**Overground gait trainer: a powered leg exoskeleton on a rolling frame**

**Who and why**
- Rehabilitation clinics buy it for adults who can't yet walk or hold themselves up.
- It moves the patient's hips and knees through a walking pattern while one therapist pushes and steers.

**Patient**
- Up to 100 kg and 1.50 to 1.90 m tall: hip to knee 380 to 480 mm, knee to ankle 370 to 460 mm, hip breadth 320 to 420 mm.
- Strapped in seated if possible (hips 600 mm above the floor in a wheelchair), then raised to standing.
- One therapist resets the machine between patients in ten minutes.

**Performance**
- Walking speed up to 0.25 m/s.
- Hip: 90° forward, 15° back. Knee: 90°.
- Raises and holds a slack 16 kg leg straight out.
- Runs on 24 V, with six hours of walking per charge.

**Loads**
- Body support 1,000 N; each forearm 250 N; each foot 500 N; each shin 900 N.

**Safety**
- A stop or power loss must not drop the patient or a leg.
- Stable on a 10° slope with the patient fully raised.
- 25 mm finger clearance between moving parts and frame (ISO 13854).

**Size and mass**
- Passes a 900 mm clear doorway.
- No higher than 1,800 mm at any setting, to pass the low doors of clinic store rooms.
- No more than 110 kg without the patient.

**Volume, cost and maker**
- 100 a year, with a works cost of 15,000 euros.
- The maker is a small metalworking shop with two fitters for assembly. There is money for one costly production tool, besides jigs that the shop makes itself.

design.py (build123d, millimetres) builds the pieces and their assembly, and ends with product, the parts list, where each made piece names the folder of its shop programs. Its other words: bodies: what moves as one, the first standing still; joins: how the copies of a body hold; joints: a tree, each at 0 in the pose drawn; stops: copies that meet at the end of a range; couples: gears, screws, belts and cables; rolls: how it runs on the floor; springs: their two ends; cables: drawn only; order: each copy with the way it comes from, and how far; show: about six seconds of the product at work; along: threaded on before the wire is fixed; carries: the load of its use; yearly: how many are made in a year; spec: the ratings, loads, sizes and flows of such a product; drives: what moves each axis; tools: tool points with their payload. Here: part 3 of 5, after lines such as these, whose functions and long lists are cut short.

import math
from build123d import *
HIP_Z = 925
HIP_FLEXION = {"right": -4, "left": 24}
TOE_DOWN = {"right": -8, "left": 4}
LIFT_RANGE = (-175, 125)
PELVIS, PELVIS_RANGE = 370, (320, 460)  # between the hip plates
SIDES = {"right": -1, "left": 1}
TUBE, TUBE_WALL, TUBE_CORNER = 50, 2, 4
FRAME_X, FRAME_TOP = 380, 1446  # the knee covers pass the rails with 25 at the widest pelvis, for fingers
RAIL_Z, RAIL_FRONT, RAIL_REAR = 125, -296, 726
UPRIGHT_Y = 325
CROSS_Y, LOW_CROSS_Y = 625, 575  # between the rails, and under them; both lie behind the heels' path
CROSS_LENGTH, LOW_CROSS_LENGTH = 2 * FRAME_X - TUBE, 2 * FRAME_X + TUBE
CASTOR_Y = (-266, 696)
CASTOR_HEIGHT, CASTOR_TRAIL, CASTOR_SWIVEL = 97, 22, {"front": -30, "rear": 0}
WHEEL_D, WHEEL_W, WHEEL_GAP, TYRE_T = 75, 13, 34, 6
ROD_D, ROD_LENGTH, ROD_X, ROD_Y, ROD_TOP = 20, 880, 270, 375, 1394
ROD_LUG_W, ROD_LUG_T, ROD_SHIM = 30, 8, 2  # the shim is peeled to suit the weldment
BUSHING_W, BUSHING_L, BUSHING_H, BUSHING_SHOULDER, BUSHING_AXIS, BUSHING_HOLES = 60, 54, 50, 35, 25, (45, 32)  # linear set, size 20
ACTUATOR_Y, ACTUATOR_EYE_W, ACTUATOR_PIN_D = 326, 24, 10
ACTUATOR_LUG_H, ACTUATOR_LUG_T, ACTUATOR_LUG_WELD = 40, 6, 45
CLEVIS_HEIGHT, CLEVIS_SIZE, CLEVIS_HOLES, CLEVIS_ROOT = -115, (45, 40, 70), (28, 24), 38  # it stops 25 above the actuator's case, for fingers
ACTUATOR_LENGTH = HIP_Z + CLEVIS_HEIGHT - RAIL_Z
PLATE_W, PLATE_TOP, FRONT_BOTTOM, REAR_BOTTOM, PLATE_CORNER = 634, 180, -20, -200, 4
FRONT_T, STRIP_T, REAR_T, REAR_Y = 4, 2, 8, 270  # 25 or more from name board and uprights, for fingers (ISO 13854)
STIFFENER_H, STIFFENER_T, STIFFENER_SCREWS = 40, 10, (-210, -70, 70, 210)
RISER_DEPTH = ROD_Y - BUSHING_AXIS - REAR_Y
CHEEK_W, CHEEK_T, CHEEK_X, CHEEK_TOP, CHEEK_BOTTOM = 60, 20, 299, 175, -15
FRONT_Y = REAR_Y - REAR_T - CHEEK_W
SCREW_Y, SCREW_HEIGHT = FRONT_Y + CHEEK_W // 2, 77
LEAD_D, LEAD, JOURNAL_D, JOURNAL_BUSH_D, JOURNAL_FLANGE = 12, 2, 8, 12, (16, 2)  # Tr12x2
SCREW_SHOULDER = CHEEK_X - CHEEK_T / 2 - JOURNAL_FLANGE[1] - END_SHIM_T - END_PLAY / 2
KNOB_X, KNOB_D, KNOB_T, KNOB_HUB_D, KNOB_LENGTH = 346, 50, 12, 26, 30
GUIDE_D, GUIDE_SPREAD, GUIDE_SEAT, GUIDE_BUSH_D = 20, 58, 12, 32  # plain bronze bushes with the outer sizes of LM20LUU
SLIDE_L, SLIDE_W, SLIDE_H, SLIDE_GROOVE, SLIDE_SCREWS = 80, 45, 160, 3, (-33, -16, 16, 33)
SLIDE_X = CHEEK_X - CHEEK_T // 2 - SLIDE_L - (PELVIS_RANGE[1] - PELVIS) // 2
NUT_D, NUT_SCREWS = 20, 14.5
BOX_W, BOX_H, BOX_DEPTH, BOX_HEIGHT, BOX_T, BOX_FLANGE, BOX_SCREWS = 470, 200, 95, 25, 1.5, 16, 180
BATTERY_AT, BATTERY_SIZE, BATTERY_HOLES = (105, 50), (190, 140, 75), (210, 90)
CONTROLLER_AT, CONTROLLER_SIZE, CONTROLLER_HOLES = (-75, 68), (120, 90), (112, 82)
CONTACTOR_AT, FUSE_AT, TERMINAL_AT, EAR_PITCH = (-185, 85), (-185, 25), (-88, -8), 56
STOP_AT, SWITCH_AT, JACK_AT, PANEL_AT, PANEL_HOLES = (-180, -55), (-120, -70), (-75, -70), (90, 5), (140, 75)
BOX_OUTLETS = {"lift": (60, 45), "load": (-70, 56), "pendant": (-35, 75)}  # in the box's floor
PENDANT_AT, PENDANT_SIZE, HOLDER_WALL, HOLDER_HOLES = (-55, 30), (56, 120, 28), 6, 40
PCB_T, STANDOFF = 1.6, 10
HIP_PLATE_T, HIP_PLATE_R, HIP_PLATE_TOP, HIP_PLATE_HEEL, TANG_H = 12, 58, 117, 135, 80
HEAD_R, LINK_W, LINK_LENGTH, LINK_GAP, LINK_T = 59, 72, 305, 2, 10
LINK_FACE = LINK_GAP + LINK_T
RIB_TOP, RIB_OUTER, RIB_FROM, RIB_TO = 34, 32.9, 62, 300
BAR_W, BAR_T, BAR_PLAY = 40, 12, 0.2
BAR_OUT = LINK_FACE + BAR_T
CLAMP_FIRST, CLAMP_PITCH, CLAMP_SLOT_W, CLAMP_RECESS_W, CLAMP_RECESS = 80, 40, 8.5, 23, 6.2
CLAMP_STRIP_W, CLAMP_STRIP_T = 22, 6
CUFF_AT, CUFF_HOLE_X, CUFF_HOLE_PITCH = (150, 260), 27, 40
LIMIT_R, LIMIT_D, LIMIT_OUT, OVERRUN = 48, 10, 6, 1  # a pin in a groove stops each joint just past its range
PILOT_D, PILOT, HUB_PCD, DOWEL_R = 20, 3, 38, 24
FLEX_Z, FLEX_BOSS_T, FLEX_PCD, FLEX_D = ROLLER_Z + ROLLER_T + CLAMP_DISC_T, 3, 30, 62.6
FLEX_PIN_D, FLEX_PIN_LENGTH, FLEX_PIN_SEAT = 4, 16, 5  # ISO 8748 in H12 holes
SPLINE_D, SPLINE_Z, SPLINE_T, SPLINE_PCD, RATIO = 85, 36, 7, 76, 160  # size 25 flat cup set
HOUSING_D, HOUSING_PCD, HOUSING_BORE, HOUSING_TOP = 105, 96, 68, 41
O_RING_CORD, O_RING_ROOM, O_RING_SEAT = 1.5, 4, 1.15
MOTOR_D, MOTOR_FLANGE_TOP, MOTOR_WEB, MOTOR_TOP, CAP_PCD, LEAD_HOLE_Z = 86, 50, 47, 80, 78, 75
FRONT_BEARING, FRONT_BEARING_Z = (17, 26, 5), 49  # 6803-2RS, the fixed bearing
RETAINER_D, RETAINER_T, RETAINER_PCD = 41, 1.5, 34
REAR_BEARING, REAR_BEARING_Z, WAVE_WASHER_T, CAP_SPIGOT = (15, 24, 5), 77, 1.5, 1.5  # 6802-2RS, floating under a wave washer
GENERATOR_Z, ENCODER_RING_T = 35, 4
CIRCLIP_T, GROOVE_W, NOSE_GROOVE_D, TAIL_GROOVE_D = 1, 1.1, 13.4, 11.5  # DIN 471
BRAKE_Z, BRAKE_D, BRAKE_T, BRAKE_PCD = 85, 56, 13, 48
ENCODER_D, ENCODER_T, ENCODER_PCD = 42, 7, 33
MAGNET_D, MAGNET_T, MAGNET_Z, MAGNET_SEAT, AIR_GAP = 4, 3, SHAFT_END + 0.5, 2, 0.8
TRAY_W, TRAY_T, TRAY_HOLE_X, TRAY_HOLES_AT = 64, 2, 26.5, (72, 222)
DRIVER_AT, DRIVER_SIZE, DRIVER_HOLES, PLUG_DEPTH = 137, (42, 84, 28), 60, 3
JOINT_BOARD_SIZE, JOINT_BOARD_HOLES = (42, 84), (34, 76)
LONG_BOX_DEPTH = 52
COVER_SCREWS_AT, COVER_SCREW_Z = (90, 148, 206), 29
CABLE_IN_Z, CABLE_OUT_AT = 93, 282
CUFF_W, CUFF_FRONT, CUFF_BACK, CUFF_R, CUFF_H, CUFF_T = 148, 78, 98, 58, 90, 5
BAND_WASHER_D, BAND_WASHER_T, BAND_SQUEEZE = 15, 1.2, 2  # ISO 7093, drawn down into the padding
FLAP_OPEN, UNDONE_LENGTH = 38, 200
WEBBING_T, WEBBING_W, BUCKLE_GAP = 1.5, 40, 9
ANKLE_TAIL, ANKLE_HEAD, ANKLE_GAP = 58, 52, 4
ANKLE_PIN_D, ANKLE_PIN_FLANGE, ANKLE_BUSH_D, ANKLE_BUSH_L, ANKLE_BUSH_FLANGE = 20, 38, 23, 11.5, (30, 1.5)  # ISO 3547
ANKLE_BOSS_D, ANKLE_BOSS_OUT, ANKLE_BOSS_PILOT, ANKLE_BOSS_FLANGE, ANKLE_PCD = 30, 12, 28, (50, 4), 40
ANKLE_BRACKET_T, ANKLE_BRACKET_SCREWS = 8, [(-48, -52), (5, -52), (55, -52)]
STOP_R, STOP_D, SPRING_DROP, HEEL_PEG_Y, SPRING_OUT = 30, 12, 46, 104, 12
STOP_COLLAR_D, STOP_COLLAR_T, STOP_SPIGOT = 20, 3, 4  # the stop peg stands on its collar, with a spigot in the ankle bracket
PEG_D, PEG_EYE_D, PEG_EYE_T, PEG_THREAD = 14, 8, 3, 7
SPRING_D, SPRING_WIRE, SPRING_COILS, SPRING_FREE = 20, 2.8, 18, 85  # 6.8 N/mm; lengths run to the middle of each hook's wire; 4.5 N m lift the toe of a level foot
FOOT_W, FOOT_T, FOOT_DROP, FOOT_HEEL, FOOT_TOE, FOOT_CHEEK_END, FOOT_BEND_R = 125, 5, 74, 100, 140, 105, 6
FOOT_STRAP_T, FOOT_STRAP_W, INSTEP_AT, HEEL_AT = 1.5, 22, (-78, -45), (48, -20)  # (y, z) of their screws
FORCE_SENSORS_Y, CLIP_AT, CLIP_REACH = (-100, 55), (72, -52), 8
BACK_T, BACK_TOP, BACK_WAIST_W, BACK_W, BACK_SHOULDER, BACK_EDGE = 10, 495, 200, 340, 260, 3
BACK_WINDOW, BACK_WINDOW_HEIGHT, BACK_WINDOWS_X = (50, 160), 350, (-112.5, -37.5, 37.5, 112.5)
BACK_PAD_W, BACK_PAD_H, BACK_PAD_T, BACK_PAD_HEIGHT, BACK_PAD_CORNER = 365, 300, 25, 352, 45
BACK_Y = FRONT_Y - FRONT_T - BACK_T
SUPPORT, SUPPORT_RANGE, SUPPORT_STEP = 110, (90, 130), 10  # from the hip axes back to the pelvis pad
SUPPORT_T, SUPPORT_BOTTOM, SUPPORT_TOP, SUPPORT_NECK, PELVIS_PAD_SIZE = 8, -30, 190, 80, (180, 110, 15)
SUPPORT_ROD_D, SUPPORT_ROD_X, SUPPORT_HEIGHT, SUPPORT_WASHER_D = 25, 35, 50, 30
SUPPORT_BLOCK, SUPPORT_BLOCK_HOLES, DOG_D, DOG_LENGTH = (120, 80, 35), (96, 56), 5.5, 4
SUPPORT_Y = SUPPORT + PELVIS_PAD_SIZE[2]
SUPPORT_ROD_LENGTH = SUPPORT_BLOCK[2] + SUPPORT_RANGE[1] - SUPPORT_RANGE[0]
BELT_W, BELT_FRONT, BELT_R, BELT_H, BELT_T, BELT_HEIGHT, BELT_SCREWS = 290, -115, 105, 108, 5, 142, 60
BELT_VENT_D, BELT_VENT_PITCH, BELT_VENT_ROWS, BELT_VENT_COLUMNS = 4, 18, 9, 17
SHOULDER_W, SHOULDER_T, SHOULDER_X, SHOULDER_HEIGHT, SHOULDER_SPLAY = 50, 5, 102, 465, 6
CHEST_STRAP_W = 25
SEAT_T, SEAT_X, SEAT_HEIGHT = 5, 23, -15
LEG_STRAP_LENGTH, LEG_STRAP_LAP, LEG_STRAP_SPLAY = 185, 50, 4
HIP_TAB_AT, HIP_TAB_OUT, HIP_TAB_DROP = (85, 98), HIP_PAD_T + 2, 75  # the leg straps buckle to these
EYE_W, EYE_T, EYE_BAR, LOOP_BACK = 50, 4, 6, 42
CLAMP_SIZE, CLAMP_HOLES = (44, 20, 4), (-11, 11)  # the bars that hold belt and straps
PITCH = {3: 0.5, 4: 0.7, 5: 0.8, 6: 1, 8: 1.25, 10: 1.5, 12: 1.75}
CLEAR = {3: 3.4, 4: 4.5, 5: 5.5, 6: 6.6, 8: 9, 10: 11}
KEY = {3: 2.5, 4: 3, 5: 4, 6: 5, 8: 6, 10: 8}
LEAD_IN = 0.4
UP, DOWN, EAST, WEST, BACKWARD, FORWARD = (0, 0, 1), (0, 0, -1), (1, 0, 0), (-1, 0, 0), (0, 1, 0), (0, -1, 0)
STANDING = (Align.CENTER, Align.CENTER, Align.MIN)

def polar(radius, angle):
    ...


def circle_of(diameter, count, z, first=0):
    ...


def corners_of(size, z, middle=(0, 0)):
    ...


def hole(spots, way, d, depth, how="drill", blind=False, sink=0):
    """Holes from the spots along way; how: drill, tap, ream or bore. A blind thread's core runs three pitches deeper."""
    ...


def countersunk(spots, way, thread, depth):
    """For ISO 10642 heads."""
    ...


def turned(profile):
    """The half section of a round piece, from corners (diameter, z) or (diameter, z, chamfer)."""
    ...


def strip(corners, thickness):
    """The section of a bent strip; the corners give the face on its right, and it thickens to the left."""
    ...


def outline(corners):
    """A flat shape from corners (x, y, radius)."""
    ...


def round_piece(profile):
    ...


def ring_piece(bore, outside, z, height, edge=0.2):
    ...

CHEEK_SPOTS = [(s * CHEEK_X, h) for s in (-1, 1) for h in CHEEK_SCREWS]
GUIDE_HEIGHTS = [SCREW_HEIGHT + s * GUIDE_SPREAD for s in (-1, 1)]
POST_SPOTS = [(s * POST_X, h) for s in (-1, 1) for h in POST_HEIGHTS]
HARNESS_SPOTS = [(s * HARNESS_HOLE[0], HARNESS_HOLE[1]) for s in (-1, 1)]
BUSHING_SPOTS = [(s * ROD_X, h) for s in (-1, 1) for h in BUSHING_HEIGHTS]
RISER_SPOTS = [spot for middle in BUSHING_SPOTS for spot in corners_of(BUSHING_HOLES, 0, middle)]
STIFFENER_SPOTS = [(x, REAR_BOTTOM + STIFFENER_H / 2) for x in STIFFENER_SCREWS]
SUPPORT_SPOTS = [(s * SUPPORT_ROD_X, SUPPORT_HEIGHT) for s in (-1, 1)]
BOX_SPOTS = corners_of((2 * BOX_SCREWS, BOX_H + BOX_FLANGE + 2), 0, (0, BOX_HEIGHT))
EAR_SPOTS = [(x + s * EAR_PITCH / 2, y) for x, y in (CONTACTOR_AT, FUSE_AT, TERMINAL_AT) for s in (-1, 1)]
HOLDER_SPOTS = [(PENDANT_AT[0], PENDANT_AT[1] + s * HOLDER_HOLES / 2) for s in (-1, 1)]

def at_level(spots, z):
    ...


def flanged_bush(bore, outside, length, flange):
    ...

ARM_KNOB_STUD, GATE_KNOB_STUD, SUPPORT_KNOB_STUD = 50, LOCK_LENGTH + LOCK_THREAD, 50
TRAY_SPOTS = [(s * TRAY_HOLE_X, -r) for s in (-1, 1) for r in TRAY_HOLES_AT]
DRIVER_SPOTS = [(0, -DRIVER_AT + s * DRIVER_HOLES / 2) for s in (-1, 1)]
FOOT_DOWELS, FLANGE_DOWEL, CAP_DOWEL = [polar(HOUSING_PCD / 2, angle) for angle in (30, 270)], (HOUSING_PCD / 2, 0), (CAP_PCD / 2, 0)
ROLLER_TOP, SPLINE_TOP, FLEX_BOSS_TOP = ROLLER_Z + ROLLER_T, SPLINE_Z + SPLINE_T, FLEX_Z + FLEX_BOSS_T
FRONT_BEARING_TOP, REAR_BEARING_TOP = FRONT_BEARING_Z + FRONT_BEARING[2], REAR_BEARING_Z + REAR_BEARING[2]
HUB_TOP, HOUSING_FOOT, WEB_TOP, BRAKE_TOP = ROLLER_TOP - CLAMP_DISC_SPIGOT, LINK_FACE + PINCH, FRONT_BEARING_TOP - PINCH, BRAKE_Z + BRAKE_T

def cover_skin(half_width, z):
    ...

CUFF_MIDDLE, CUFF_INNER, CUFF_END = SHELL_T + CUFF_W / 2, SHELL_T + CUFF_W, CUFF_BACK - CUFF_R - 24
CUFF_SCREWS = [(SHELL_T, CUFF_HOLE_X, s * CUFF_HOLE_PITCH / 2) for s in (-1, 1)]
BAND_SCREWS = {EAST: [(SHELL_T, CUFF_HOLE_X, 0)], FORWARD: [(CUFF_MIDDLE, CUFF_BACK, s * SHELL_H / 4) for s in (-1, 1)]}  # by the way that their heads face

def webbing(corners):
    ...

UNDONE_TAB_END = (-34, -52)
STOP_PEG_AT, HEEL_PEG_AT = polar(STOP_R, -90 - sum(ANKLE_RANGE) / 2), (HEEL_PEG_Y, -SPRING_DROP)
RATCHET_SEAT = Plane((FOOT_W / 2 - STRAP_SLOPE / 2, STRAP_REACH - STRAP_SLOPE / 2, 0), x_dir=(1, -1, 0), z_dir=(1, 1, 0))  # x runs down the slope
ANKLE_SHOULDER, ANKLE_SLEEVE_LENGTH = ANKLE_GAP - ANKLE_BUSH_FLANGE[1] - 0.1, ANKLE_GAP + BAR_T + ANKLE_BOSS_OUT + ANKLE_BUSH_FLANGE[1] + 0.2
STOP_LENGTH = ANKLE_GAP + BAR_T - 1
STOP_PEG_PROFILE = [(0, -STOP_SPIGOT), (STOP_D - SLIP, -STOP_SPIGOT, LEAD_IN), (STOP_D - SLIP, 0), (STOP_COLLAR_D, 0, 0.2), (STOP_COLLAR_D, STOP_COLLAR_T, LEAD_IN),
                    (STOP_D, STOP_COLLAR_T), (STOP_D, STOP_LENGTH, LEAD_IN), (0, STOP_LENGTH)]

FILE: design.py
def make_ankle_bush():
    return flanged_bush(ANKLE_PIN_D, ANKLE_BUSH_D, ANKLE_BUSH_L, ANKLE_BUSH_FLANGE)


def make_ankle_washer():
    return ring_piece(8.4, 24, 0, 2)


def make_stop_peg():
    with BuildPart() as stop:
        revolve(turned(STOP_PEG_PROFILE), Axis.Z)
        hole([(0, 0, -STOP_SPIGOT)], UP, 6, STOP_SPIGOT + STOP_LENGTH, "tap")
    return stop.part


def peg(reach):
    """The spring hooks into its eye."""
    foot = reach - SPRING_D / 2 - 0.5
    with BuildPart() as post:
        revolve(turned([(0, -PEG_THREAD), (8, -PEG_THREAD, 0.5), (8, 0), (PEG_D, 0), (PEG_D, foot), (PEG_EYE_D, foot), (PEG_EYE_D, reach - 5), (0, reach - 5)]), Axis.Z)
        with BuildSketch(Plane.XZ):
            with Locations((0, reach)):
                Circle(PEG_D / 2)
                Circle(PEG_EYE_D / 2, mode=Mode.SUBTRACT)
        extrude(amount=PEG_EYE_T / 2, both=True)
    return post.part


def make_short_peg():
    return peg(SPRING_OUT)


def make_long_peg():
    return peg(ANKLE_GAP + BAR_T + SPRING_OUT)


SPRING_FROM = Vector(0, 0, -SPRING_DROP)
SPRING_TO = {name: Vector(0, *HEEL_PEG_AT).rotate(Axis.X, angle) for name, angle in TOE_DOWN.items()}
HOOK_SEAT = (PEG_EYE_D - SPRING_WIRE) / 2 - 0.35  # from the middle of an eye to that of the wire in it
SPRING_LENGTH = {name: round((end - SPRING_FROM).length - 2 * HOOK_SEAT, 2) for name, end in SPRING_TO.items()}


def make_right_ankle_spring():
    return ring_piece(SPRING_D - 2 * SPRING_WIRE, SPRING_D, 0, SPRING_LENGTH["right"])


def make_left_ankle_spring():
    return ring_piece(SPRING_D - 2 * SPRING_WIRE, SPRING_D, 0, SPRING_LENGTH["left"])


# ==== Back and harness
def make_back_plate():
    """Its rear edge, which the shoulder straps pass, is rounded."""
    waist, wide = BACK_WAIST_W / 2, BACK_W / 2
    half = [(waist, FRONT_BOTTOM, 12), (waist, PLATE_TOP, 30), (wide, BACK_SHOULDER, 40), (wide, BACK_TOP, 40)]
    with BuildPart() as plate:
        extrude(outline(half + [(-x, y, r) for x, y, r in half[::-1]]), BACK_T, dir=DOWN)
        fillet(plate.edges().group_by(Axis.Z)[0], BACK_EDGE)
        with BuildSketch():
            with Locations(*[(x, BACK_WINDOW_HEIGHT) for x in BACK_WINDOWS_X]):
                RectangleRounded(*BACK_WINDOW, 15)
        extrude(amount=-BACK_T, mode=Mode.SUBTRACT)
        countersunk(at_level(POST_SPOTS, 0), DOWN, 6, BACK_T)
        countersunk(corners_of(SUPPORT_BLOCK_HOLES, -BACK_T, (0, SUPPORT_HEIGHT)), UP, 8, BACK_T)
        hole(at_level(SUPPORT_SPOTS, 0), DOWN, SUPPORT_WASHER_D + 2, BACK_T)
        straps = [tuple(Vector(s * SHOULDER_X, SHOULDER_HEIGHT) + Vector(*polar(x, s * SHOULDER_SPLAY))) for x in CLAMP_HOLES for s in (-1, 1)]
        hole(at_level(straps, 0), DOWN, 5, BACK_T, "tap")
    return plate.part


def make_support_block():
    wide, _, deep = SUPPORT_BLOCK
    with BuildPart() as block:
        Box(*SUPPORT_BLOCK, align=STANDING)
        hole([(x, 0, deep) for x, _ in SUPPORT_SPOTS], DOWN, SUPPORT_ROD_D, deep, "bore", sink=SUPPORT_ROD_D + 1)
        hole(corners_of(SUPPORT_BLOCK_HOLES, 0), UP, 8, 17, "tap", blind=True)
        hole([(-wide / 2, 0, deep / 2)], EAST, 8, wide / 2 - SUPPORT_ROD_X - 10, "tap")
    return block.part


SUPPORT_ROD_FIT = SUPPORT_ROD_D - 0.06
SUPPORT_ROD_PROFILE = [(0, 0), (SUPPORT_ROD_FIT, 0, LEAD_IN), (SUPPORT_ROD_FIT, SUPPORT_ROD_LENGTH, LEAD_IN), (0, SUPPORT_ROD_LENGTH)]


def make_support_rod():
    """The knob's dog point enters one of the index holes, and its shoulder clamps the rod."""
    settings = range(0, SUPPORT_RANGE[1] - SUPPORT_RANGE[0] + 1, SUPPORT_STEP)
    with BuildPart() as rod:
        revolve(turned(SUPPORT_ROD_PROFILE), Axis.Z)
        hole([(0, 0, 0)], UP, 8, 16, "tap", blind=True)
        hole([(0, 0, SUPPORT_ROD_LENGTH)], DOWN, 10, 20, "tap", blind=True)
        hole([(-SUPPORT_ROD_D / 2, 0, SUPPORT_BLOCK[2] / 2 + k) for k in settings], EAST, DOG_D + 0.1, DOG_LENGTH + 0.5, blind=True)
    return rod.part


def make_support_washer():
    return ring_piece(8.4, SUPPORT_WASHER_D, 0, 2)


def make_pelvis_plate():
    wide, neck, shoulder = PELVIS_PAD_SIZE[0] / 2, SUPPORT_NECK / 2, SUPPORT_BOTTOM + PELVIS_PAD_SIZE[1]
    half = [(wide, SUPPORT_BOTTOM, 20), (wide, shoulder, 20), (neck, SUPPORT_TOP, 20)]
    with BuildPart() as plate:
        extrude(outline(half + [(-x, y, r) for x, y, r in half[::-1]]), SUPPORT_T, dir=DOWN)
        countersunk(at_level(SUPPORT_SPOTS, 0), DOWN, 10, SUPPORT_T)
        hole([(x, BELT_HEIGHT + s * BELT_SCREWS / 2, 0) for x in CLAMP_HOLES for s in (-1, 1)], DOWN, 5, SUPPORT_T, "tap")
        hole([(x + s * SEAT_X, SEAT_HEIGHT, 0) for x in CLAMP_HOLES for s in (-1, 1)], DOWN, 5, SUPPORT_T, "tap")
    return plate.part


def make_pelvis_pad():
    with BuildPart() as pad:
        with BuildSketch():
            RectangleRounded(*PELVIS_PAD_SIZE[:2], 20)
        extrude(amount=PELVIS_PAD_SIZE[2])
    return pad.part


def make_strap_clamp():
    with BuildPart() as clamp:
        with BuildSketch():
            RectangleRounded(*CLAMP_SIZE[:2], 5)
        extrude(amount=CLAMP_SIZE[2])
        countersunk([(x, 0, CLAMP_SIZE[2]) for x in CLAMP_HOLES], DOWN, 5, CLAMP_SIZE[2])
    return clamp.part


def make_back_pad():
    with BuildPart() as pad:
        with BuildSketch():
            RectangleRounded(BACK_PAD_W, BACK_PAD_H, BACK_PAD_CORNER)
        extrude(amount=BACK_PAD_T)
    return pad.part


def round_the_belt(along):
    """The place on the belt's outside that lies so far round from the middle of its front, and the way inward there."""
    flat = BELT_W / 2 - BELT_R
    straight = max(-flat, min(flat, along))
    out = Vector(*polar(1, math.degrees((along - straight) / BELT_R) - 90))
    return Vector(straight, BELT_FRONT + BELT_R) + out * BELT_R, tuple(-out)


def make_belt():
    """Its ends overlap on the right, on hook and loop; its front is perforated."""
    half, lap = BELT_W / 2, BELT_T + 0.4
    way = [(-half, BELT_FRONT + BELT_R + 10), (-half, BELT_FRONT, BELT_R), (half, BELT_FRONT, BELT_R), (half, SUPPORT_Y, BELT_R),
           (lap - half, SUPPORT_Y, BELT_R), (lap - half, BELT_FRONT + lap, BELT_R - lap), (BELT_R - half + 10, BELT_FRONT + lap)]
    with BuildPart() as belt:
        extrude(strip(way, BELT_T), BELT_H / 2, both=True)
        hole([(x, SUPPORT_Y, s * BELT_SCREWS / 2) for x in CLAMP_HOLES for s in (-1, 1)], FORWARD, CLEAR[5], BELT_T)
        for column in range(-BELT_VENT_COLUMNS, BELT_VENT_COLUMNS + 1):
            spot, inward = round_the_belt(column * BELT_VENT_PITCH / 2)
            heights = [(row - BELT_VENT_ROWS // 2) * BELT_VENT_PITCH / 2 for row in range(column % 2, BELT_VENT_ROWS, 2)]
            hole([(spot.X, spot.Y, z) for z in heights], inward, BELT_VENT_D, BELT_T + 0.05)
    return belt.part


def make_waist_strap():
    return webbing([(BELT_W / 2, SUPPORT_Y - BELT_R), (BELT_W / 2, BELT_FRONT, BELT_R), (BUCKLE_GAP, BELT_FRONT)])


SHOULDER_WAY = [(0, -20), (0, 48, 10), (-70, 48, 60), (-240, -20, 110), (-297, -130, 120), (-297, -195)]  # from its clamp on the back plate
CHEST_WAY = [(-297, -165), (-297, -205, 60), (-278, -262, 40), (-278, -310)]
SEAT_WAY = [(0, 12), (0, -45, 30), (-65, -190, 120), (-65, -320)]


def hanging_strap(way, thickness, width):
    with BuildPart() as strap:
        extrude(Plane.YZ * strip(way, thickness), width / 2, both=True)
        hole([(x, 0, 0) for x in CLAMP_HOLES], (0, -1 if thickness * (way[1][1] - way[0][1]) > 0 else 1, 0), CLEAR[5], abs(thickness))
    return strap.part


def make_shoulder_strap():
    return hanging_strap(SHOULDER_WAY, -SHOULDER_T, SHOULDER_W)


def make_chest_strap():
    with BuildPart() as strap:
        extrude(Plane.YZ * strip(CHEST_WAY, WEBBING_T), CHEST_STRAP_W / 2, both=True)
    return strap.part


def make_seat_strap():
    return hanging_strap(SEAT_WAY, SEAT_T, WEBBING_W)


def end_loop(y, z):
    """The corners of a hanging strap's end, folded back round a buckle's bar; at the socket it is box-stitched."""
    over, flat = y - EYE_T - 2 * WEBBING_T, y - 2 * WEBBING_T - 0.1
    return [(y, z, 2 * WEBBING_T), (over, z, 2 * WEBBING_T), (over, z + EYE_BAR + WEBBING_T, 3), (flat, z + 2 * EYE_BAR, 3), (flat, z + LOOP_BACK)]


def make_leg_strap():
    with BuildPart() as strap:
        extrude(Plane.YZ * strip([(0, 0), *end_loop(0, -LEG_STRAP_LENGTH)], -WEBBING_T), WEBBING_W / 2, both=True)
    return strap.part


def make_hip_tab():
    return hanging_strap([(0, 10), (0, -15, 6), (-HIP_TAB_OUT, -27, 6), *end_loop(-HIP_TAB_OUT, -HIP_TAB_DROP)], -WEBBING_T, WEBBING_W)


def buckle_eye():
    """A harness buckle's half hangs by this; z = 0 lies at the end of the strap's loop."""
    with BuildPart() as eye:
        with BuildSketch(Plane.XZ):
            RectangleRounded(EYE_W, 2 * (EYE_BAR + WEBBING_T), 3)
            with Locations((0, EYE_BAR - WEBBING_T)):
                Rectangle(WEBBING_W + 0.4, 2 * EYE_BAR, mode=Mode.SUBTRACT)
        extrude(amount=EYE_T / 2, both=True)
        with BuildSketch(Plane.YZ):
            with Locations((0, WEBBING_T + EYE_BAR / 2)):
                RectangleRounded(EYE_T, EYE_BAR, WEBBING_T)
        extrude(amount=WEBBING_W / 2 + 0.2, both=True)
    return eye.part


TONGUE = (30, EYE_T, 24)


def make_harness_prong():
    with BuildPart() as prong:
        add(buckle_eye())
        with BuildSketch(Plane.XZ):
            with Locations((0, -EYE_BAR - TONGUE[2] / 2)):
                Rectangle(TONGUE[0], TONGUE[2])
                RectangleRounded(14, 10, 2, mode=Mode.SUBTRACT)
        extrude(amount=EYE_T / 2, both=True)
        fillet(prong.edges().filter_by(Axis.Y).group_by(Axis.Z)[0], 6)
    return prong.part


def make_harness_socket():
    length = TONGUE[2] + 6
    with BuildPart() as socket:
        add(buckle_eye())
        with BuildSketch(Plane.XZ):
            with Locations((0, -EYE_BAR - length / 2)):
                RectangleRounded(EYE_W - 4, length, 4)
        extrude(amount=EYE_T + 1, both=True)
        with Locations((0, 0, -EYE_BAR - length)):
            Box(*[size + 0.4 for size in TONGUE], align=STANDING, mode=Mode.SUBTRACT)
    return socket.part


# ==== Fasteners
def make_screw(standard, d, length):
    """ISO 4762 cap, ISO 7380 button or ISO 10642 countersunk head."""
    cap = {3: 5.5, 4: 7, 5: 8.5, 6: 10, 8: 13, 10: 16}[d]
    button = {3: 5.7, 4: 7.6, 5: 9.5, 6: 10.5, 8: 14, 10: 17.5}[d]
    head = {"ISO4762": [(d, 0), (cap, 0), (cap, d, 0.1 * d), (0, d)],
            "ISO7380": [(d, 0), (button, 0), (button, 0.08 * d), (0.86 * button, 0.27 * d), (0.5 * button, 0.55 * d), (0, 0.55 * d)],
            "ISO10642": [(d, -0.62 * d), (2.24 * d, 0), (0, 0)]}[standard]
    with BuildPart() as screw:
        revolve(turned([(0, -length), (d, -length, 0.1 * d), *head]), Axis.Z)
        with BuildSketch(Plane.XY.offset(head[-1][1])):
            RegularPolygon(KEY[d] * (0.5 if standard == "ISO4762" else 0.4), 6, major_radius=False)
        extrude(amount=-0.4 * d, mode=Mode.SUBTRACT)
    return screw.part


def make_set_screw():
    with BuildPart() as screw:
        revolve(turned([(0, -8), (5, -8, 0.6), (5, 0), (0, 0)]), Axis.Z)
        with BuildSketch():
            RegularPolygon(1.25, 6, major_radius=False)
        extrude(amount=-2.3, mode=Mode.SUBTRACT)
    return screw.part


def make_lock_nut(d):
    flats, hexagon, height = {8: (13, 6.8, 9.2), 10: (16, 8.4, 11.4)}[d]
    with BuildPart() as nut:
        with BuildSketch():
            RegularPolygon(flats / 2, 6, major_radius=False)
        extrude(amount=hexagon)
        Cylinder(flats * 0.46, height, align=STANDING)
        Cylinder(d / 2, height, align=STANDING, mode=Mode.SUBTRACT)
    return nut.part


def make_washer():
    return ring_piece(5.3, 10, 0, 1)


def make_band_washer():
    return ring_piece(5.3, BAND_WASHER_D, 0, BAND_WASHER_T)


def make_dowel(d, length):
    return round_piece([(0, 0), (d, 0, 0.1 * d), (d, length, 0.1 * d), (0, length)])


def make_spring_pin():
    """4.2 across when free, it gives in holes that lie 0.05 off each other. Three shear at 300 N m; the screws' grip alone bears the rated torque."""
    # Its coils are drawn as one wall, closed to the hole
    d, bore = FLEX_PIN_D, FLEX_PIN_D / 2
    return round_piece([(bore, 0), (d, 0, 0.3), (d, FLEX_PIN_LENGTH, 0.3), (bore, FLEX_PIN_LENGTH)])


# ==== Where each copy goes, what it moves with, and the order of assembly
PLACES, BODIES, JOINS = {}, {"frame": []}, []
JOINTS, STOPS, COUPLES, DRIVES, SPRINGS, WHEELS, CABLES, FLOWS, ORDER = [], [], [], [], [], [], [], [], []
SCREW_KINDS = {"Cap screw": "ISO4762", "Button screw": "ISO7380", "Countersunk screw": "ISO10642"}


def point(frame, spot=(0, 0, 0)):
    return [round(v, 3) for v in (frame * Pos(*spot)).position]


def heading(frame, way=UP):
    return [round(v, 6) for v in ((frame * Pos(*way)).position - frame.position).normalized()]


def facing(spot, way):
    return Location(Plane(spot, z_dir=way))


def sideways(side, x):
    """z outward on that side, y up."""
    return Location(Plane((side * x, 0, 0), x_dir=(0, side, 0), z_dir=(side, 0, 0)))


def copy(piece, body, place):
    PLACES.setdefault(piece, []).append(place)
    name = f"{piece}-{len(PLACES[piece])}"
    BODIES.setdefault(body, []).append(name)
    return name


def step(steps, names, way=None, travel=0, **more):
    steps.append({"put": list(names), **({"from": list(way), "travel": travel} if way else {}), **more})


def put(steps, piece, body, place, way=None, travel=40, **joins):
    """One copy in a step of its own. It comes from way, in its own coordinates, unless it is the first."""
    name = copy(piece, body, place)
    step(steps, [name], heading(place, way) if way else None, travel)
    JOINS.extend([name, other, how] for how, others in joins.items() for other in ([others] if isinstance(others, str) else others))
    return name


def put_all(steps, piece, body, frame, spots, out, travel=40):
    names = [copy(piece, body, frame * facing(spot, out)) for spot in spots]
    step(steps, names, heading(frame, out), travel)
    return names


def screws(steps, piece, body, frame, spots, out):
    return put_all(steps, piece, body, frame, spots, out, int(piece.split("x")[-1]) + 3)


def threaded(steps, piece, body, place, clip=None, **joins):
    """A webbing strap, threaded round the bar of a buckle or ladder lock. clip: the one that holds it, where its loop isn't drawn."""
    strap = put(steps, piece, body, place, **joins)
    if clip:
        JOINS.append([strap, clip, "sew"])  # stitched at a socket; at a prong or ladder lock it is drawn tight and held by friction
    steps[-1]["in_place"] = "threaded"
    return strap


def buckle_up(steps, body, seat, *straps, **joins):
    """A shut buckle; straps: (piece, place) for its socket and for its prong."""
    halves = [copy("Buckle socket", body, seat), copy("Buckle prong", body, seat)]
    step(steps, halves)
    return [threaded(steps, piece, body, place, half, **joins) for (piece, place), half in zip(straps, halves)]


def mount(steps, name, group, way=None, travel=0, **more):
    steps.append({"group": name, "steps": group})
    step(steps, ["@" + name], way, travel, **more)


def joint(name, kind, on, moves, at, axis, **more):
    JOINTS.append({"name": name, "type": kind, "on": on, "moves": moves, "at": at, "axis": axis, **more})


def ends(name, span, low, high):
    STOPS.extend({"joint": name, "at": value, "between": pair} for value, pair in zip(span, (low, high)) if pair)


def lock_by_knob(piece, stud, name, body, stop, seat):
    """A star knob whose stud is the pin that locks a post, screwed in against stop. Gives the knob, and its joint's value when it is drawn out."""
    knob, = put_all(ORDER, piece, name, seat, [(0, 0, 0)], UP, stud + 3)
    out = (stud + 1) * 360 / PITCH[8]
    joint(name, "screw", body, name, point(seat), heading(seat), pitch=PITCH[8], range=[0, out], comes_out=True)
    ends(name, [0], [knob, stop], None)
    return knob, {name: out}


def cable(d, *stations, finish="black rubber"):
    """Stations: (body, frame, spot, way)."""
    CABLES.append({"d": d, "finish": finish, "through": [[body, point(frame, spot), heading(frame, way)] for body, frame, spot, way in stations]})


WORLD = Location()
CARRIAGE = Pos(0, 0, HIP_Z)
FRONT = Pos(0, FRONT_Y, HIP_Z) * Rot(90, 0, 0)
REAR = Location(Plane((0, REAR_Y, HIP_Z), x_dir=WEST, z_dir=BACKWARD))
BACK = Pos(0, BACK_Y, HIP_Z) * Rot(90, 0, 0)

PELVIS_PLATE = Pos(0, SUPPORT_Y, HIP_Z) * Rot(90, 0, 0)
HIP_X = PELVIS / 2 + HIP_PLATE_T
KNEE_X = HIP_X + BAR_OUT
LIFTED = {"lift": LIFT_RANGE[1]}


def flipped(side):
    """Turns a piece of the right side over for the left."""
    return Rot(0, 180 if side > 0 else 0, 0)


def lay_out_frame():
    welding = []  # MIG, in a jig
    rails = [put(welding, "Rail", "frame", Pos(-FRAME_X, 0, RAIL_Z))]
    members = [put(welding, "Cross member", "frame", Pos(0, CROSS_Y, RAIL_Z), EAST, weld=rails[0])]
    rails.append(put(welding, "Rail", "frame", Pos(FRAME_X, 0, RAIL_Z), EAST, weld=members))
    members.append(put(welding, "Low cross member", "frame", Pos(0, LOW_CROSS_Y, RAIL_Z - TUBE), DOWN, weld=rails))
    for s, rail in zip((-1, 1), rails):
        for y in CASTOR_Y:
            put(welding, "Castor boss", "frame", Pos(s * FRAME_X, y, CASTOR_HEIGHT), DOWN, weld=rail)
    for x in (-ACTUATOR_EYE_W / 2 - 0.2 - ACTUATOR_LUG_T, ACTUATOR_EYE_W / 2 + 0.2):
        put(welding, "Actuator lug", "frame", Pos(x, ACTUATOR_Y, RAIL_Z) * Location(Plane.YZ), WEST, 110, weld=members)
    uprights = [put(welding, "Upright", "frame", Pos(s * FRAME_X, UPRIGHT_Y, RAIL_Z + TUBE / 2), UP, weld=rail) for s, rail in zip((-1, 1), rails)]
    top = put(welding, "Top member", "frame", Pos(0, UPRIGHT_Y, FRAME_TOP - TUBE / 2), UP, 60, weld=uprights)
    for s, upright in zip((-1, 1), uprights):
        for level in (ROD_TOP - ROD_LENGTH - ROD_SHIM, ROD_TOP + ROD_LUG_T):
            put(welding, "Rod lug", "frame", Pos(s * ROD_X, ROD_Y, level - (ROD_LUG_T if s < 0 else 0)) * flipped(-s), BACKWARD, weld=upright)
    mount(ORDER, "frame", welding)
    for (name, s), rail, upright in zip(SIDES.items(), rails, uprights):
        put(ORDER, "Tube cap", "frame", Pos(s * FRAME_X, RAIL_FRONT, RAIL_Z) * Rot(90, 0, 0), UP, press=rail)
        put(ORDER, "Tube cap", "frame", Pos(s * FRAME_X, RAIL_REAR, RAIL_Z) * Rot(-90, 0, 0), UP, press=rail)
        put(ORDER, "Tube cap", "frame", Pos(s * FRAME_X, UPRIGHT_Y, FRAME_TOP), UP, press=upright)
        put(ORDER, "Tube cap", "frame", Pos(0, LOW_CROSS_Y, RAIL_Z - TUBE) * sideways(s, LOW_CROSS_LENGTH / 2), UP, press=members[1])
        for end, y in zip(("front", "rear"), CASTOR_Y):
            swivel, wheel, kind = f"{name} {end} castor", f"{name} {end} wheel", "Castor" if end == "front" else "Braked castor"
            stem = Pos(s * FRAME_X, y, 0) * Rot(0, 0, CASTOR_SWIVEL[end])
            axle = stem * Pos(0, CASTOR_TRAIL, WHEEL_D / 2) * Rot(0, 90, 0)
            parts = [copy(f"{kind} stem", "frame", stem), copy(f"{kind} hood", swivel, stem), copy(f"{kind} wheels", wheel, axle),
                     *[copy(f"{kind} tyre", wheel, axle * Pos(0, 0, k * (WHEEL_GAP + WHEEL_W) / 2)) for k in (-1, 1)]]
            step(ORDER, parts, DOWN, 30)
            joint(swivel, "hinge", "frame", swivel, point(stem, (0, 0, 70)), UP)
            joint(wheel, "hinge", swivel, wheel, point(axle), heading(axle))
            WHEELS.append([wheel, parts[-1]])
    return [*uprights, top]


def pin_through(pin, body, middle, width):
    put_all(ORDER, pin, body, middle, [(width / 2, 0, 0)], EAST, width + 20)
    put(ORDER, "Lock nut M10", body, middle * facing((-width / 2, 0, 0), WEST), UP)


def lay_out_carriage():
    build, axis = [], Pos(0, SCREW_Y, HIP_Z + SCREW_HEIGHT)
    screw = copy("Width screw", "width screw", axis * Rot(0, 90, 0))
    blocks = {name: axis * Pos(s * SLIDE_X, 0, 0) * flipped(-s) for name, s in SIDES.items()}
    nuts = {name: copy("Width nut", f"{name} pelvis", blocks[name] * Rot(0, 90, 0)) for name in SIDES}
    step(build, [screw, *nuts.values()])
    slides = {}
    for name, s in SIDES.items():
        body, group = f"{name} pelvis", []
        slides[name] = put(group, "Slide block", body, blocks[name])
        for k in (-1, 1):
            put(group, "Guide bushing", body, blocks[name] * facing((0, 0, k * GUIDE_SPREAD), EAST), DOWN, 80, glue=slides[name])
        mount(build, f"{name} slide", group, (s, 0, 0), 220)
        screws(build, "Cap screw M4x10", body, blocks[name], [(-5, k * NUT_SCREWS, 0) for k in (-1, 1)], WEST)
    put_all(build, "Guide rod", "carriage", axis, [(0, 0, k * GUIDE_SPREAD) for k in (-1, 1)], EAST, 620)
    cheeks = {}
    for name, s in SIDES.items():
        put(build, "End shim", "width screw", axis * sideways(s, SCREW_SHOULDER), UP, 100)
        group, place = [], Pos(s * CHEEK_X, SCREW_Y, HIP_Z) * Rot(0, 0, 90 - 90 * s)
        cheeks[name] = put(group, "Cheek", "carriage", place)
        put(group, "Journal bush", "carriage", place * facing((-CHEEK_T / 2, 0, SCREW_HEIGHT), EAST), DOWN, press=cheeks[name])
        mount(build, f"{name} cheek", group, (s, 0, 0), 100)
        screws(build, "Countersunk screw M6x20", "carriage", place, [(CHEEK_T / 2, 0, h) for h in GUIDE_HEIGHTS], EAST)
    knob = axis * Pos(-KNOB_X, 0, 0) * sideways(-1, 0)
    put(build, "Width knob", "width screw", knob, UP)
    put(build, "Set screw M5x8", "width screw", knob * facing((0, JOURNAL_D / 2 - 0.02 + 8, (KNOB_LENGTH - KNOB_T) / 2), BACKWARD), UP, 15)
    front = put(build, "Front plate", "carriage", FRONT, UP)
    step(build, [copy("Front strip", "carriage", FRONT * Pos(0, 0, FRONT_T + STRIP_T / 2) * flipped(s)) for s in (-1, 1)], FORWARD, 20)
    screws(build, "Button screw M6x16", "carriage", FRONT, at_level(CHEEK_SPOTS, FRONT_T + STRIP_T), UP)
    plates = {}
    for name, s in SIDES.items():
        plates[name] = put(build, f"{name.title()} hip plate", f"{name} pelvis", CARRIAGE * Pos(s * HIP_X, 0, 0) * Location(Plane.YZ), WEST, 40)
        spots = [(s * (HIP_X - HIP_PLATE_T / 2), SLIDE_W / 2, z) for z in SLIDE_SCREWS]
        screws(build, "Cap screw M6x55", f"{name} pelvis", axis, spots, BACKWARD)
    group = []
    rear = put(group, "Rear plate", "carriage", REAR)
    for spot in HARNESS_SPOTS:
        put(group, "Plate grommet", "carriage", REAR * facing((*spot, -REAR_T), DOWN), UP, 15, snap=rear)
    put_all(group, "Post", "carriage", REAR, at_level(POST_SPOTS, -REAR_T), DOWN)
    screws(group, "Countersunk screw M6x20", "carriage", REAR, at_level(POST_SPOTS, 0), UP)
    put(group, "Clevis", "carriage", REAR * Pos(0, CLEVIS_HEIGHT), UP)
    screws(group, "Cap screw M6x20", "carriage", REAR, corners_of(CLEVIS_HOLES, -REAR_T, (0, CLEVIS_HEIGHT)), DOWN)
    step(group, [copy("Riser", "carriage", REAR * Pos(*spot)) for spot in BUSHING_SPOTS], BACKWARD, 40)
    screws(group, "Countersunk screw M5x16", "carriage", REAR, at_level(RISER_SPOTS, -REAR_T), DOWN)
    step(group, [copy("Lift bushing", "carriage", REAR * Pos(*spot, RISER_DEPTH)) for spot in BUSHING_SPOTS], BACKWARD, 40)
    screws(group, "Cap screw M5x45", "carriage", REAR, at_level(RISER_SPOTS, RISER_DEPTH + BUSHING_SHOULDER), UP)
    put(group, "Stiffener", "carriage", REAR * Pos(0, REAR_BOTTOM + STIFFENER_H / 2, -REAR_T - STIFFENER_T), DOWN)
    screws(group, "Countersunk screw M6x16", "carriage", REAR, at_level(STIFFENER_SPOTS, 0), UP)
    mount(build, "rear plate", group, BACKWARD, 90)
    screws(build, "Countersunk screw M6x20", "carriage", REAR, at_level(CHEEK_SPOTS, 0), UP)
    group, block_place, rod_end = [], BACK * Pos(0, SUPPORT_HEIGHT), -SUPPORT_T - SUPPORT_ROD_LENGTH
    back = put(group, "Back plate", "carriage", BACK)
    block = put(group, "Support block", "carriage", block_place, UP)
    screws(group, "Countersunk screw M8x25", "carriage", block_place, corners_of(SUPPORT_BLOCK_HOLES, -BACK_T), DOWN)
    rods = [put(group, "Support rod", "pelvis support", PELVIS_PLATE * Pos(*spot, rod_end), UP, 70) for spot in SUPPORT_SPOTS]
    washers = put_all(group, "Support washer", "pelvis support", PELVIS_PLATE, at_level(SUPPORT_SPOTS, rod_end), DOWN, 10)
    screws(group, "Button screw M8x16", "pelvis support", PELVIS_PLATE, at_level(SUPPORT_SPOTS, rod_end - 2), DOWN)
    mount(build, "back plate", group, FORWARD, 50)
    screws(build, "Countersunk screw M6x25", "carriage", BACK, at_level(POST_SPOTS, 0), UP)
    group = []
    support = put(group, "Pelvis plate", "pelvis support", PELVIS_PLATE)
    for s in SIDES.values():
        lay_out_seat_strap(group, s)
    mount(build, "pelvis plate", group, FORWARD, 40)
    screws(build, "Countersunk screw M10x25", "pelvis support", PELVIS_PLATE, at_level(SUPPORT_SPOTS, 0), UP)
    rod_foot = ROD_TOP - ROD_LENGTH
    put_all(build, "Lift rod", "frame", WORLD, [(s * ROD_X, ROD_Y, rod_foot) for s in (-1, 1)], UP, 600)

    foot, eye = Pos(0, ACTUATOR_Y, RAIL_Z), Pos(0, ACTUATOR_Y, RAIL_Z + ACTUATOR_LENGTH)
    actuator = [copy("Actuator case", "frame", foot), copy("Actuator rod", "carriage", eye)]
    step(ORDER, actuator, FORWARD, 60)
    pin_through("Cap screw M10x50", "frame", foot, ACTUATOR_EYE_W + 0.4 + 2 * ACTUATOR_LUG_T)
    mount(ORDER, "carriage", build, FORWARD, 250)
    step(ORDER, [copy("Rod shim", "frame", Pos(s * ROD_X, ROD_Y, rod_foot - ROD_SHIM)) for s in (-1, 1)], FORWARD, 40)
    screws(ORDER, "Button screw M8x25", "frame", WORLD, [(s * ROD_X, ROD_Y, rod_foot - ROD_SHIM - ROD_LUG_T) for s in (-1, 1)], DOWN)
    screws(ORDER, "Button screw M8x25", "frame", WORLD, [(s * ROD_X, ROD_Y, ROD_TOP + ROD_LUG_T) for s in (-1, 1)], UP)
    pin_through("Load pin", "carriage", eye, CLEVIS_SIZE[0])
    reach = SUPPORT_ROD_X + SUPPORT_ROD_FIT / 2 + SUPPORT_KNOB_STUD - DOG_LENGTH
    lock, undone = lock_by_knob("Support knob M8x50", SUPPORT_KNOB_STUD, "support knob", "carriage", rods[0], block_place * facing((-reach, 0, SUPPORT_BLOCK[2] / 2), WEST))

    joint("lift", "slide", "frame", "carriage", [ROD_X, ROD_Y, HIP_Z], UP, range=LIFT_RANGE)
    ends("lift", LIFT_RANGE, actuator, actuator)
    DRIVES.append({"joint": "lift", "by": actuator, "rated": 3000, "peak": 3300, "speed": 10, "brake": True})  # it has no brake as such: its screw locks itself
    span = [depth - SUPPORT for depth in SUPPORT_RANGE]
    joint("pelvis depth", "slide", "carriage", "pelvis support", point(block_place, (-SUPPORT_ROD_X, 0, SUPPORT_BLOCK[2] / 2)), BACKWARD, range=span, holds_by=[lock, rods[0]], after=undone)
    ends("pelvis depth", span, [washers[0], block], [support, block])
    span = [(width - PELVIS) / 2 for width in PELVIS_RANGE]
    joint("width knob", "hinge", "carriage", "width screw", point(axis), EAST, range=[v * 360 / LEAD for v in span])
    for name, s in SIDES.items():
        joint(f"{name} width", "slide", "carriage", f"{name} pelvis", point(axis, (s * HIP_X, 0, GUIDE_SPREAD)), (s, 0, 0), range=span)
        ends(f"{name} width", span, [plates[name], front], [slides[name], cheeks[name]])
        COUPLES.append({"follows": f"{name} width", "drive": "width knob", "ratio": LEAD / 360, "between": [nuts[name], screw], "unit": True})
    return plates, back, support


def board_on_standoffs(steps, piece, body, frame, holes):
    put_all(steps, "Standoff", body, frame, corners_of(holes, 0), UP, 12)
    put(steps, piece, body, frame * Pos(0, 0, STANDOFF), UP, 20)
    screws(steps, "Button screw M3x6", body, frame, corners_of(holes, STANDOFF + PCB_T), UP)


BOX = REAR * Pos(0, BOX_HEIGHT)
PENDANT = BOX * Pos(*PENDANT_AT, BOX_DEPTH + HOLDER_WALL)


def lay_out_electrics():
    put(ORDER, "Battery", "carriage", REAR * Pos(*BATTERY_AT), UP)
    screws(ORDER, "Cap screw M5x10", "carriage", REAR, corners_of(BATTERY_HOLES, 3, BATTERY_AT), UP)
    for piece, spot in (("Contactor", CONTACTOR_AT), ("Fuse holder", FUSE_AT), ("Terminal block", TERMINAL_AT)):
        put(ORDER, piece, "carriage", REAR * Pos(*spot), UP)
    screws(ORDER, "Cap screw M4x10", "carriage", REAR, at_level(EAR_SPOTS, 3), UP)
    board_on_standoffs(ORDER, "Controller board", "carriage", REAR * Pos(*CONTROLLER_AT), CONTROLLER_HOLES)
    lid = []
    box = put(lid, "Box", "carriage", BOX)
    for piece, nut, spot in (("Stop button", "Panel nut", STOP_AT), ("Key switch", "Panel nut", SWITCH_AT), ("Charging socket", "Charging socket nut", JACK_AT)):
        put(lid, piece, "carriage", BOX * Pos(*spot, BOX_DEPTH), UP, 50)
        put(lid, nut, "carriage", BOX * facing((*spot, BOX_DEPTH - BOX_T), DOWN), UP, 45)
    put(lid, "Touch panel", "carriage", BOX * Pos(*PANEL_AT, BOX_DEPTH), UP)
    screws(lid, "Button screw M4x8", "carriage", BOX, corners_of(PANEL_HOLES, BOX_DEPTH - BOX_T, PANEL_AT), DOWN)
    holder = put(lid, "Pendant holder", "carriage", BOX * Pos(*PENDANT_AT, BOX_DEPTH), UP)
    screws(lid, "Button screw M4x6", "carriage", BOX, at_level(HOLDER_SPOTS, BOX_DEPTH - BOX_T), DOWN)
    for x, z in BOX_OUTLETS.values():
        put(lid, "Box grommet", "carriage", BOX * facing((x, -BOX_H / 2, z), FORWARD), UP, 10, snap=box)
    mount(ORDER, "box", lid, BACKWARD, 110)
    screws(ORDER, "Button screw M4x8", "carriage", REAR, at_level(BOX_SPOTS, BOX_T), UP)
    pendant = [copy("Pendant", "carriage", PENDANT), copy("Pendant stop", "carriage", PENDANT * Pos(0, PENDANT_SIZE[1] / 4, PENDANT_SIZE[2]))]
    step(ORDER, pendant, BACKWARD, 40)
    JOINS.append([pendant[0], holder, "snap"])


def lay_out_drive(name, upper, lower, above, below):
    """One joint module. Its output, on the body upper, lies in the frame above; its housing, on lower, in the frame below."""
    build, rotor_body, out = [], f"{name} rotor", heading(below)

    def bearing(steps, piece, z):
        rings = [copy(f"{piece} inner", rotor_body, below * Pos(0, 0, z)), copy(f"{piece} outer", lower, below * Pos(0, 0, z))]
        step(steps, rings, out, 40)
        return rings[0]

    def dowels(steps, spots, z, seat):
        JOINS.extend([dowel, seat, "press"] for dowel in put_all(steps, "Dowel", lower, below, at_level(spots, z), UP, 15))

    link = put(build, "Link", lower, below)
    put(build, "Limit pin", lower, below * Pos(0, LIMIT_R, -LIMIT_OUT), DOWN, 20, press=link)
    put(build, "Output seal", lower, below, UP, 20, press=link)
    dowels(build, FOOT_DOWELS, LINK_FACE - 6, link)
    step(build, [copy("Roller inner ring", upper, above), copy("Roller outer ring", lower, below)], out, 20)
    group = []
    hub = put(group, "Output hub", upper, above)
    put(group, "Dowel", upper, above * facing((0, DOWEL_R, 5), DOWN), UP, 10, press=hub)
    rod = put(group, "Sensor rod", upper, above, UP, 20, press=hub)
    put(group, "Sensor magnet", upper, above * Pos(0, 0, MAGNET_Z), UP, 10, glue=rod)
    mount(build, f"{name} hub", group, heading(below, DOWN), 110)
    put(build, "Bearing O-ring", lower, below * Pos(0, 0, LINK_FACE + O_RING_SEAT / 2), UP, 100)
    gear_housing = put(build, "Gear housing", lower, below, UP, 100)
    dowels(build, [FLANGE_DOWEL], HOUSING_TOP - 6, gear_housing)
    screws(build, "Countersunk screw M4x20", lower, below, circle_of(HOUSING_PCD, 6, LINK_GAP), DOWN)
    put(build, "Hub shim", upper, above * Pos(0, 0, HUB_TOP), UP, 90)
    disc = put(build, "Clamp disc", upper, above, UP, 90)
    flexspline = put(build, "Flexspline", upper, above, UP, 90)
    pins = put_all(build, "Spring pin", upper, above, circle_of(FLEX_PCD, 3, HUB_TOP - FLEX_PIN_SEAT), UP, 20)  # the hub's face lies on an anvil
    JOINS.extend([pin, seat, "press"] for pin in pins for seat in (hub, disc, flexspline))
    screws(build, "Cap screw M4x20", upper, above, circle_of(FLEX_PCD, 6, FLEX_BOSS_TOP, 30), UP)
    put(build, "Circular spline", lower, below, UP, 80)
    screws(build, "Cap screw M3x12", lower, below, circle_of(SPLINE_PCD, 12, SPLINE_TOP), UP)
    put(build, "Housing O-ring", lower, below * Pos(0, 0, HOUSING_TOP - O_RING_SEAT / 2), UP, 70)

    motor, group = [], []
    housing = put(motor, "Motor housing", lower, below)
    dowels(motor, [CAP_DOWEL], MOTOR_TOP - 7, housing)
    front_ring = bearing(motor, "Front bearing", FRONT_BEARING_Z)
    put(motor, "Bearing retainer", lower, below * Pos(0, 0, FRONT_BEARING_TOP), UP)
    screws(motor, "Button screw M3x6", lower, below, circle_of(RETAINER_PCD, 3, FRONT_BEARING_TOP + RETAINER_T), UP)
    stator = put(motor, "Stator", lower, below, UP, glue=housing)
    shaft = put(group, "Rotor shaft", rotor_body, below, press=front_ring)
    put(group, "Rod seal", rotor_body, below, DOWN, 10, press=shaft)
    rotor = put(group, "Rotor", rotor_body, below, UP, 50, glue=shaft)
    JOINS.append([bearing(group, "Rear bearing", REAR_BEARING_Z), shaft, "press"])
    mount(motor, f"{name} rotor", group, out, 55)
    put(motor, "Wave washer", lower, below, UP, 30)
    put(motor, "Motor cap", lower, below, UP, 30)
    screws(motor, "Cap screw M3x10", lower, below, circle_of(CAP_PCD, 4, BRAKE_Z, 45), UP)
    put(motor, "Shaft spacer", rotor_body, below, DOWN, 20)
    generator = put(motor, "Wave generator", rotor_body, below, DOWN, 15)
    put(motor, "Nose circlip", rotor_body, below * Pos(0, 0, GENERATOR_Z - CIRCLIP_T), DOWN, 5, snap=shaft)
    step(motor, [copy("Brake", lower, below), copy("Brake disc", rotor_body, below), copy("Brake release", lower, below)], out, 25)
    screws(motor, "Cap screw M3x16", lower, below, circle_of(BRAKE_PCD, 3, BRAKE_TOP - 3, 30), UP)
    put(motor, "Encoder ring", rotor_body, below, UP, 15)
    put(motor, "Tail circlip", rotor_body, below * Pos(0, 0, BRAKE_TOP + ENCODER_RING_T), UP, 5, snap=shaft)
    put(motor, "Encoder head", lower, below, UP, 15)
    screws(motor, "Cap screw M3x12", lower, below, circle_of(ENCODER_PCD, 2, BRAKE_TOP + ENCODER_T), UP)
    mount(build, f"{name} motor", motor, out, 80)
    screws(build, "Cap screw M4x16", lower, below, circle_of(HOUSING_PCD, 4, MOTOR_FLANGE_TOP, 45), UP)

    group, tray = [], below * Pos(0, 0, RIB_TOP)
    put(group, "Tray", lower, tray)
    put(group, "Servo driver", lower, tray * Pos(0, -DRIVER_AT, TRAY_T), UP)
    screws(group, "Button screw M4x8", lower, tray, at_level(DRIVER_SPOTS, 0), DOWN)
    board_on_standoffs(group, "Joint board", lower, tray * Pos(0, -DRIVER_AT, TRAY_T + DRIVER_SIZE[2]), JOINT_BOARD_HOLES)
    mount(build, f"{name} tray", group, out, 40)
    screws(build, "Button screw M4x8", lower, tray, at_level(TRAY_SPOTS, TRAY_T), UP)

    DRIVES.append({"joint": name, "by": [stator, rotor], "rated": 47, "peak": 123, "speed": 150, "brake": True})
    COUPLES.append({"follows": rotor_body, "drive": name, "ratio": RATIO, "between": [generator, flexspline], "unit": True})
    return build, link


def close_cover(steps, name, body, frame, outlet):
    group = []
    cover = put(group, "Cover", body, frame)
    put(group, "Cover grommet", body, frame * facing((0, cover_skin(HEAD_R, CABLE_IN_Z), CABLE_IN_Z), BACKWARD), UP, 10, snap=cover)
    put(group, outlet, body, frame * Pos(0, -CABLE_OUT_AT, LINK_FACE + LONG_BOX_DEPTH + 0.25), UP, 10, snap=cover)
    mount(steps, f"{name} cover", group, heading(frame), 110)
    for s in (-1, 1):
        screws(steps, "Button screw M4x10", body, frame, [(s * cover_skin(LINK_W / 2, COVER_SCREW_Z - 3.8), -r, COVER_SCREW_Z) for r in COVER_SCREWS_AT], (s, 0, 0))


def telescope(steps, name, body, bar_body, frame, length, span, link):
    """The clamp of a sliding bar, and its joint. It is set to the patient's measure by the scale before they are strapped in."""
    first = CLAMP_FIRST + length - span[0]
    face = LINK_GAP + CLAMP_RECESS - CLAMP_STRIP_T
    clamp = put(steps, "Clamp strip", bar_body, frame * Pos(0, -first - CLAMP_PITCH / 2, face), DOWN, 10)
    clamps = screws(steps, "Countersunk screw M8x20", bar_body, frame, [(0, -first - k * CLAMP_PITCH, face) for k in (0, 1)], DOWN)
    travel = [v - length for v in span]
    joint(name, "slide", body, bar_body, point(frame, (0, -first, LINK_FACE + BAR_T / 2)), heading(frame, FORWARD), range=travel, holds_by=[clamp, link], after=LIFTED)
    ends(name, travel, [clamps[0], link], [clamps[1], link])


def lay_out_foot(steps, name, side, ankle):
    body, bar_body, build = f"{name} foot", f"{name} shank bar", []
    bar_face = KNEE_X + LINK_FACE
    foot = ankle * Pos(side * (bar_face - ANKLE_GAP - ANKLE_BRACKET_T - FOOT_W / 2), 0, 0) * Rot(TOE_DOWN[name], 0, 0)
    cheek, inside, out, inward = side * (FOOT_W / 2 + ANKLE_BRACKET_T), side * (FOOT_W / 2 - FOOT_T), (side, 0, 0), (-side, 0, 0)
    bar = put(steps, "Shank bar", bar_body, ankle * Pos(side * (bar_face + BAR_T / 2), 0, 0) * Location(Plane.YZ))
    hub = ankle * sideways(side, bar_face + BAR_T)
    boss = put(steps, "Ankle boss", bar_body, hub, UP, 20)
    screws(steps, "Bright screw M5x14", bar_body, hub, circle_of(ANKLE_PCD, 4, ANKLE_BOSS_FLANGE[1], 45), UP)
    for face, way in ((-BAR_T, UP), (ANKLE_BOSS_OUT, DOWN)):
        put(steps, "Ankle bush", bar_body, hub * facing((0, 0, face), way), DOWN, 20, press=boss)
    put(steps, "Short peg", bar_body, ankle * Location(Plane((side * (bar_face + BAR_T), 0, -SPRING_DROP), BACKWARD, out)), UP, 10)
    plate = put(build, f"{name.title()} foot plate", body, foot)
    put(build, "Sole", body, foot * Pos(0, 0, -FOOT_DROP), DOWN, 10, glue=plate)
    for y in FORCE_SENSORS_Y:
        put(build, "Force sensor", body, foot * Pos(0, y, FOOT_T - FOOT_DROP), UP, 10, glue=plate)
    put(build, "Insole", body, foot * Pos(0, 0, FOOT_T - FOOT_DROP), UP, 100, glue=plate)
    put(build, "Ankle bracket", body, foot * Pos(cheek - side * ANKLE_BRACKET_T / 2, 0, 0) * Location(Plane.YZ), (0, 0, side), 10)
    screws(build, "Countersunk screw M5x12", body, foot, [(inside, *spot) for spot in ANKLE_BRACKET_SCREWS], inward)
    stop, = put_all(build, "Stop peg", body, foot, [(cheek, *STOP_PEG_AT)], out, 10)
    screws(build, "Countersunk screw M6x25", body, foot, [(inside, *STOP_PEG_AT)], inward)
    clip = foot * Pos(0, *CLIP_AT) * sideways(side, FOOT_W / 2 + ANKLE_BRACKET_T)
    put(build, "Cable clip", body, clip, UP, 10)
    screws(build, "Button screw M4x6", body, clip, [(0, 0, 1)], UP)
    put(build, "Long peg", body, foot * Location(Plane((cheek, *HEEL_PEG_AT), BACKWARD, out)), UP, 10)
    for which, place in (("instep", Pos(0, *INSTEP_AT) * Rot(90, 0, 0)), ("heel", Pos(0, *HEEL_AT))):
        group, strap = [], foot * place * flipped(side)
        seat = strap * Location(RATCHET_SEAT)
        step(group, [copy("Ratchet", body, seat * Pos(0, 0, FOOT_STRAP_T)), copy("Ladder strap", body, strap)])
        put(group, "Ratchet strap", body, strap, (-1, -1, 0), 10)
        screws(group, "Button screw M4x6", body, seat, [(0, 0, 0)], DOWN)
        mount(build, f"{name} {which} strap", group, heading(strap, BACKWARD), 70)
    for s in (-1, 1):
        screws(build, "Button screw M4x6", body, foot, [(s * (FOOT_W / 2 + FOOT_STRAP_T), *spot) for spot in (INSTEP_AT, HEEL_AT)], (s, 0, 0))
    screws(build, "Button screw M8x55", body, foot, [(inside, 0, 0)], inward)
    put_all(build, "Ankle sleeve", body, foot, [(cheek, 0, 0)], out, 45)
    mount(steps, f"{name} foot", build, inward, 45)
    put_all(steps, "Ankle washer", body, foot, [(cheek + side * ANKLE_SLEEVE_LENGTH, 0, 0)], out, 20)
    put_all(steps, "Lock nut M8", body, foot, [(cheek + side * (ANKLE_SLEEVE_LENGTH + 2), 0, 0)], out, 20)
    hooks, way = ankle * Pos(side * (bar_face + BAR_T + SPRING_OUT), 0, 0), (SPRING_TO[name] - SPRING_FROM).normalized()
    spring = copy(f"{name.title()} ankle spring", bar_body, hooks * Location(Plane(SPRING_FROM + way * HOOK_SEAT, way.cross(Vector(EAST)), way)))
    step(steps, [spring], out, 20)
    SPRINGS.append({"copy": spring, "from": [bar_body, point(hooks, SPRING_FROM + way * HOOK_SEAT)], "to": [body, point(hooks, SPRING_TO[name] - way * HOOK_SEAT)]})
    return foot, [stop, bar]


def lay_out_undone_cuff(steps, body, frame):
    socket = put(steps, "Buckle socket", body, frame * Pos(UNDONE_TAB_END[0] - BUCKLE_GAP, UNDONE_TAB_END[1] - WEBBING_T, 0) * Rot(90, 0, 180))
    tab = threaded(steps, "Undone buckle tab", body, frame, socket)
    band = put(steps, "Undone cuff band", body, frame, EAST, 20, sew=tab)
    hanging = frame * Pos(CUFF_INNER - 0.3, CUFF_END + 8, WEBBING_W / 2) * Rot(HIP_FLEXION["left"], 0, 0) * Rot(0, 93, 0)
    group = []
    prong = put(group, "Buckle prong", body, hanging * Pos(-UNDONE_LENGTH - BUCKLE_GAP, 0, WEBBING_T))
    threaded(group, "Undone cuff strap", body, hanging, prong, sew=band)
    mount(steps, "undone strap", group, heading(frame, EAST), 20)


def lay_out_cuffs(name, side, thigh):
    body = f"{name} thigh"
    for r in CUFF_AT:
        frame, group = thigh * Pos(side * (HIP_X + LINK_GAP), 0, -r) * flipped(side), []
        put(ORDER, "Cuff shell", body, frame, EAST, 20)
        screws(ORDER, "Button screw M6x16", body, frame, CUFF_SCREWS, EAST)
        if (name, r) == ("left", CUFF_AT[0]):
            lay_out_undone_cuff(group, body, frame)
        else:
            seat = frame * Pos(CUFF_MIDDLE, -CUFF_FRONT - WEBBING_T, 0) * Rot(90, 0, 0)
            straps = buckle_up(group, body, seat, ("Buckle tab", frame), ("Cuff strap", frame))
            put(group, "Cuff band", body, frame, BACKWARD, 130, sew=straps)
        mount(ORDER, f"{name} cuff {r}", group, path=[[5 * v for v in heading(frame, (1, -1, 0))], [200 * v for v in heading(frame, FORWARD)]])
        for way, spots in BAND_SCREWS.items():
            seats = [Vector(spot) + Vector(way) * (CUFF_T - BAND_SQUEEZE) for spot in spots]
            put_all(ORDER, "Band washer", body, frame, seats, way, 10)
            screws(ORDER, "Button screw M5x8", body, frame, [seat + Vector(way) * BAND_WASHER_T for seat in seats], way)
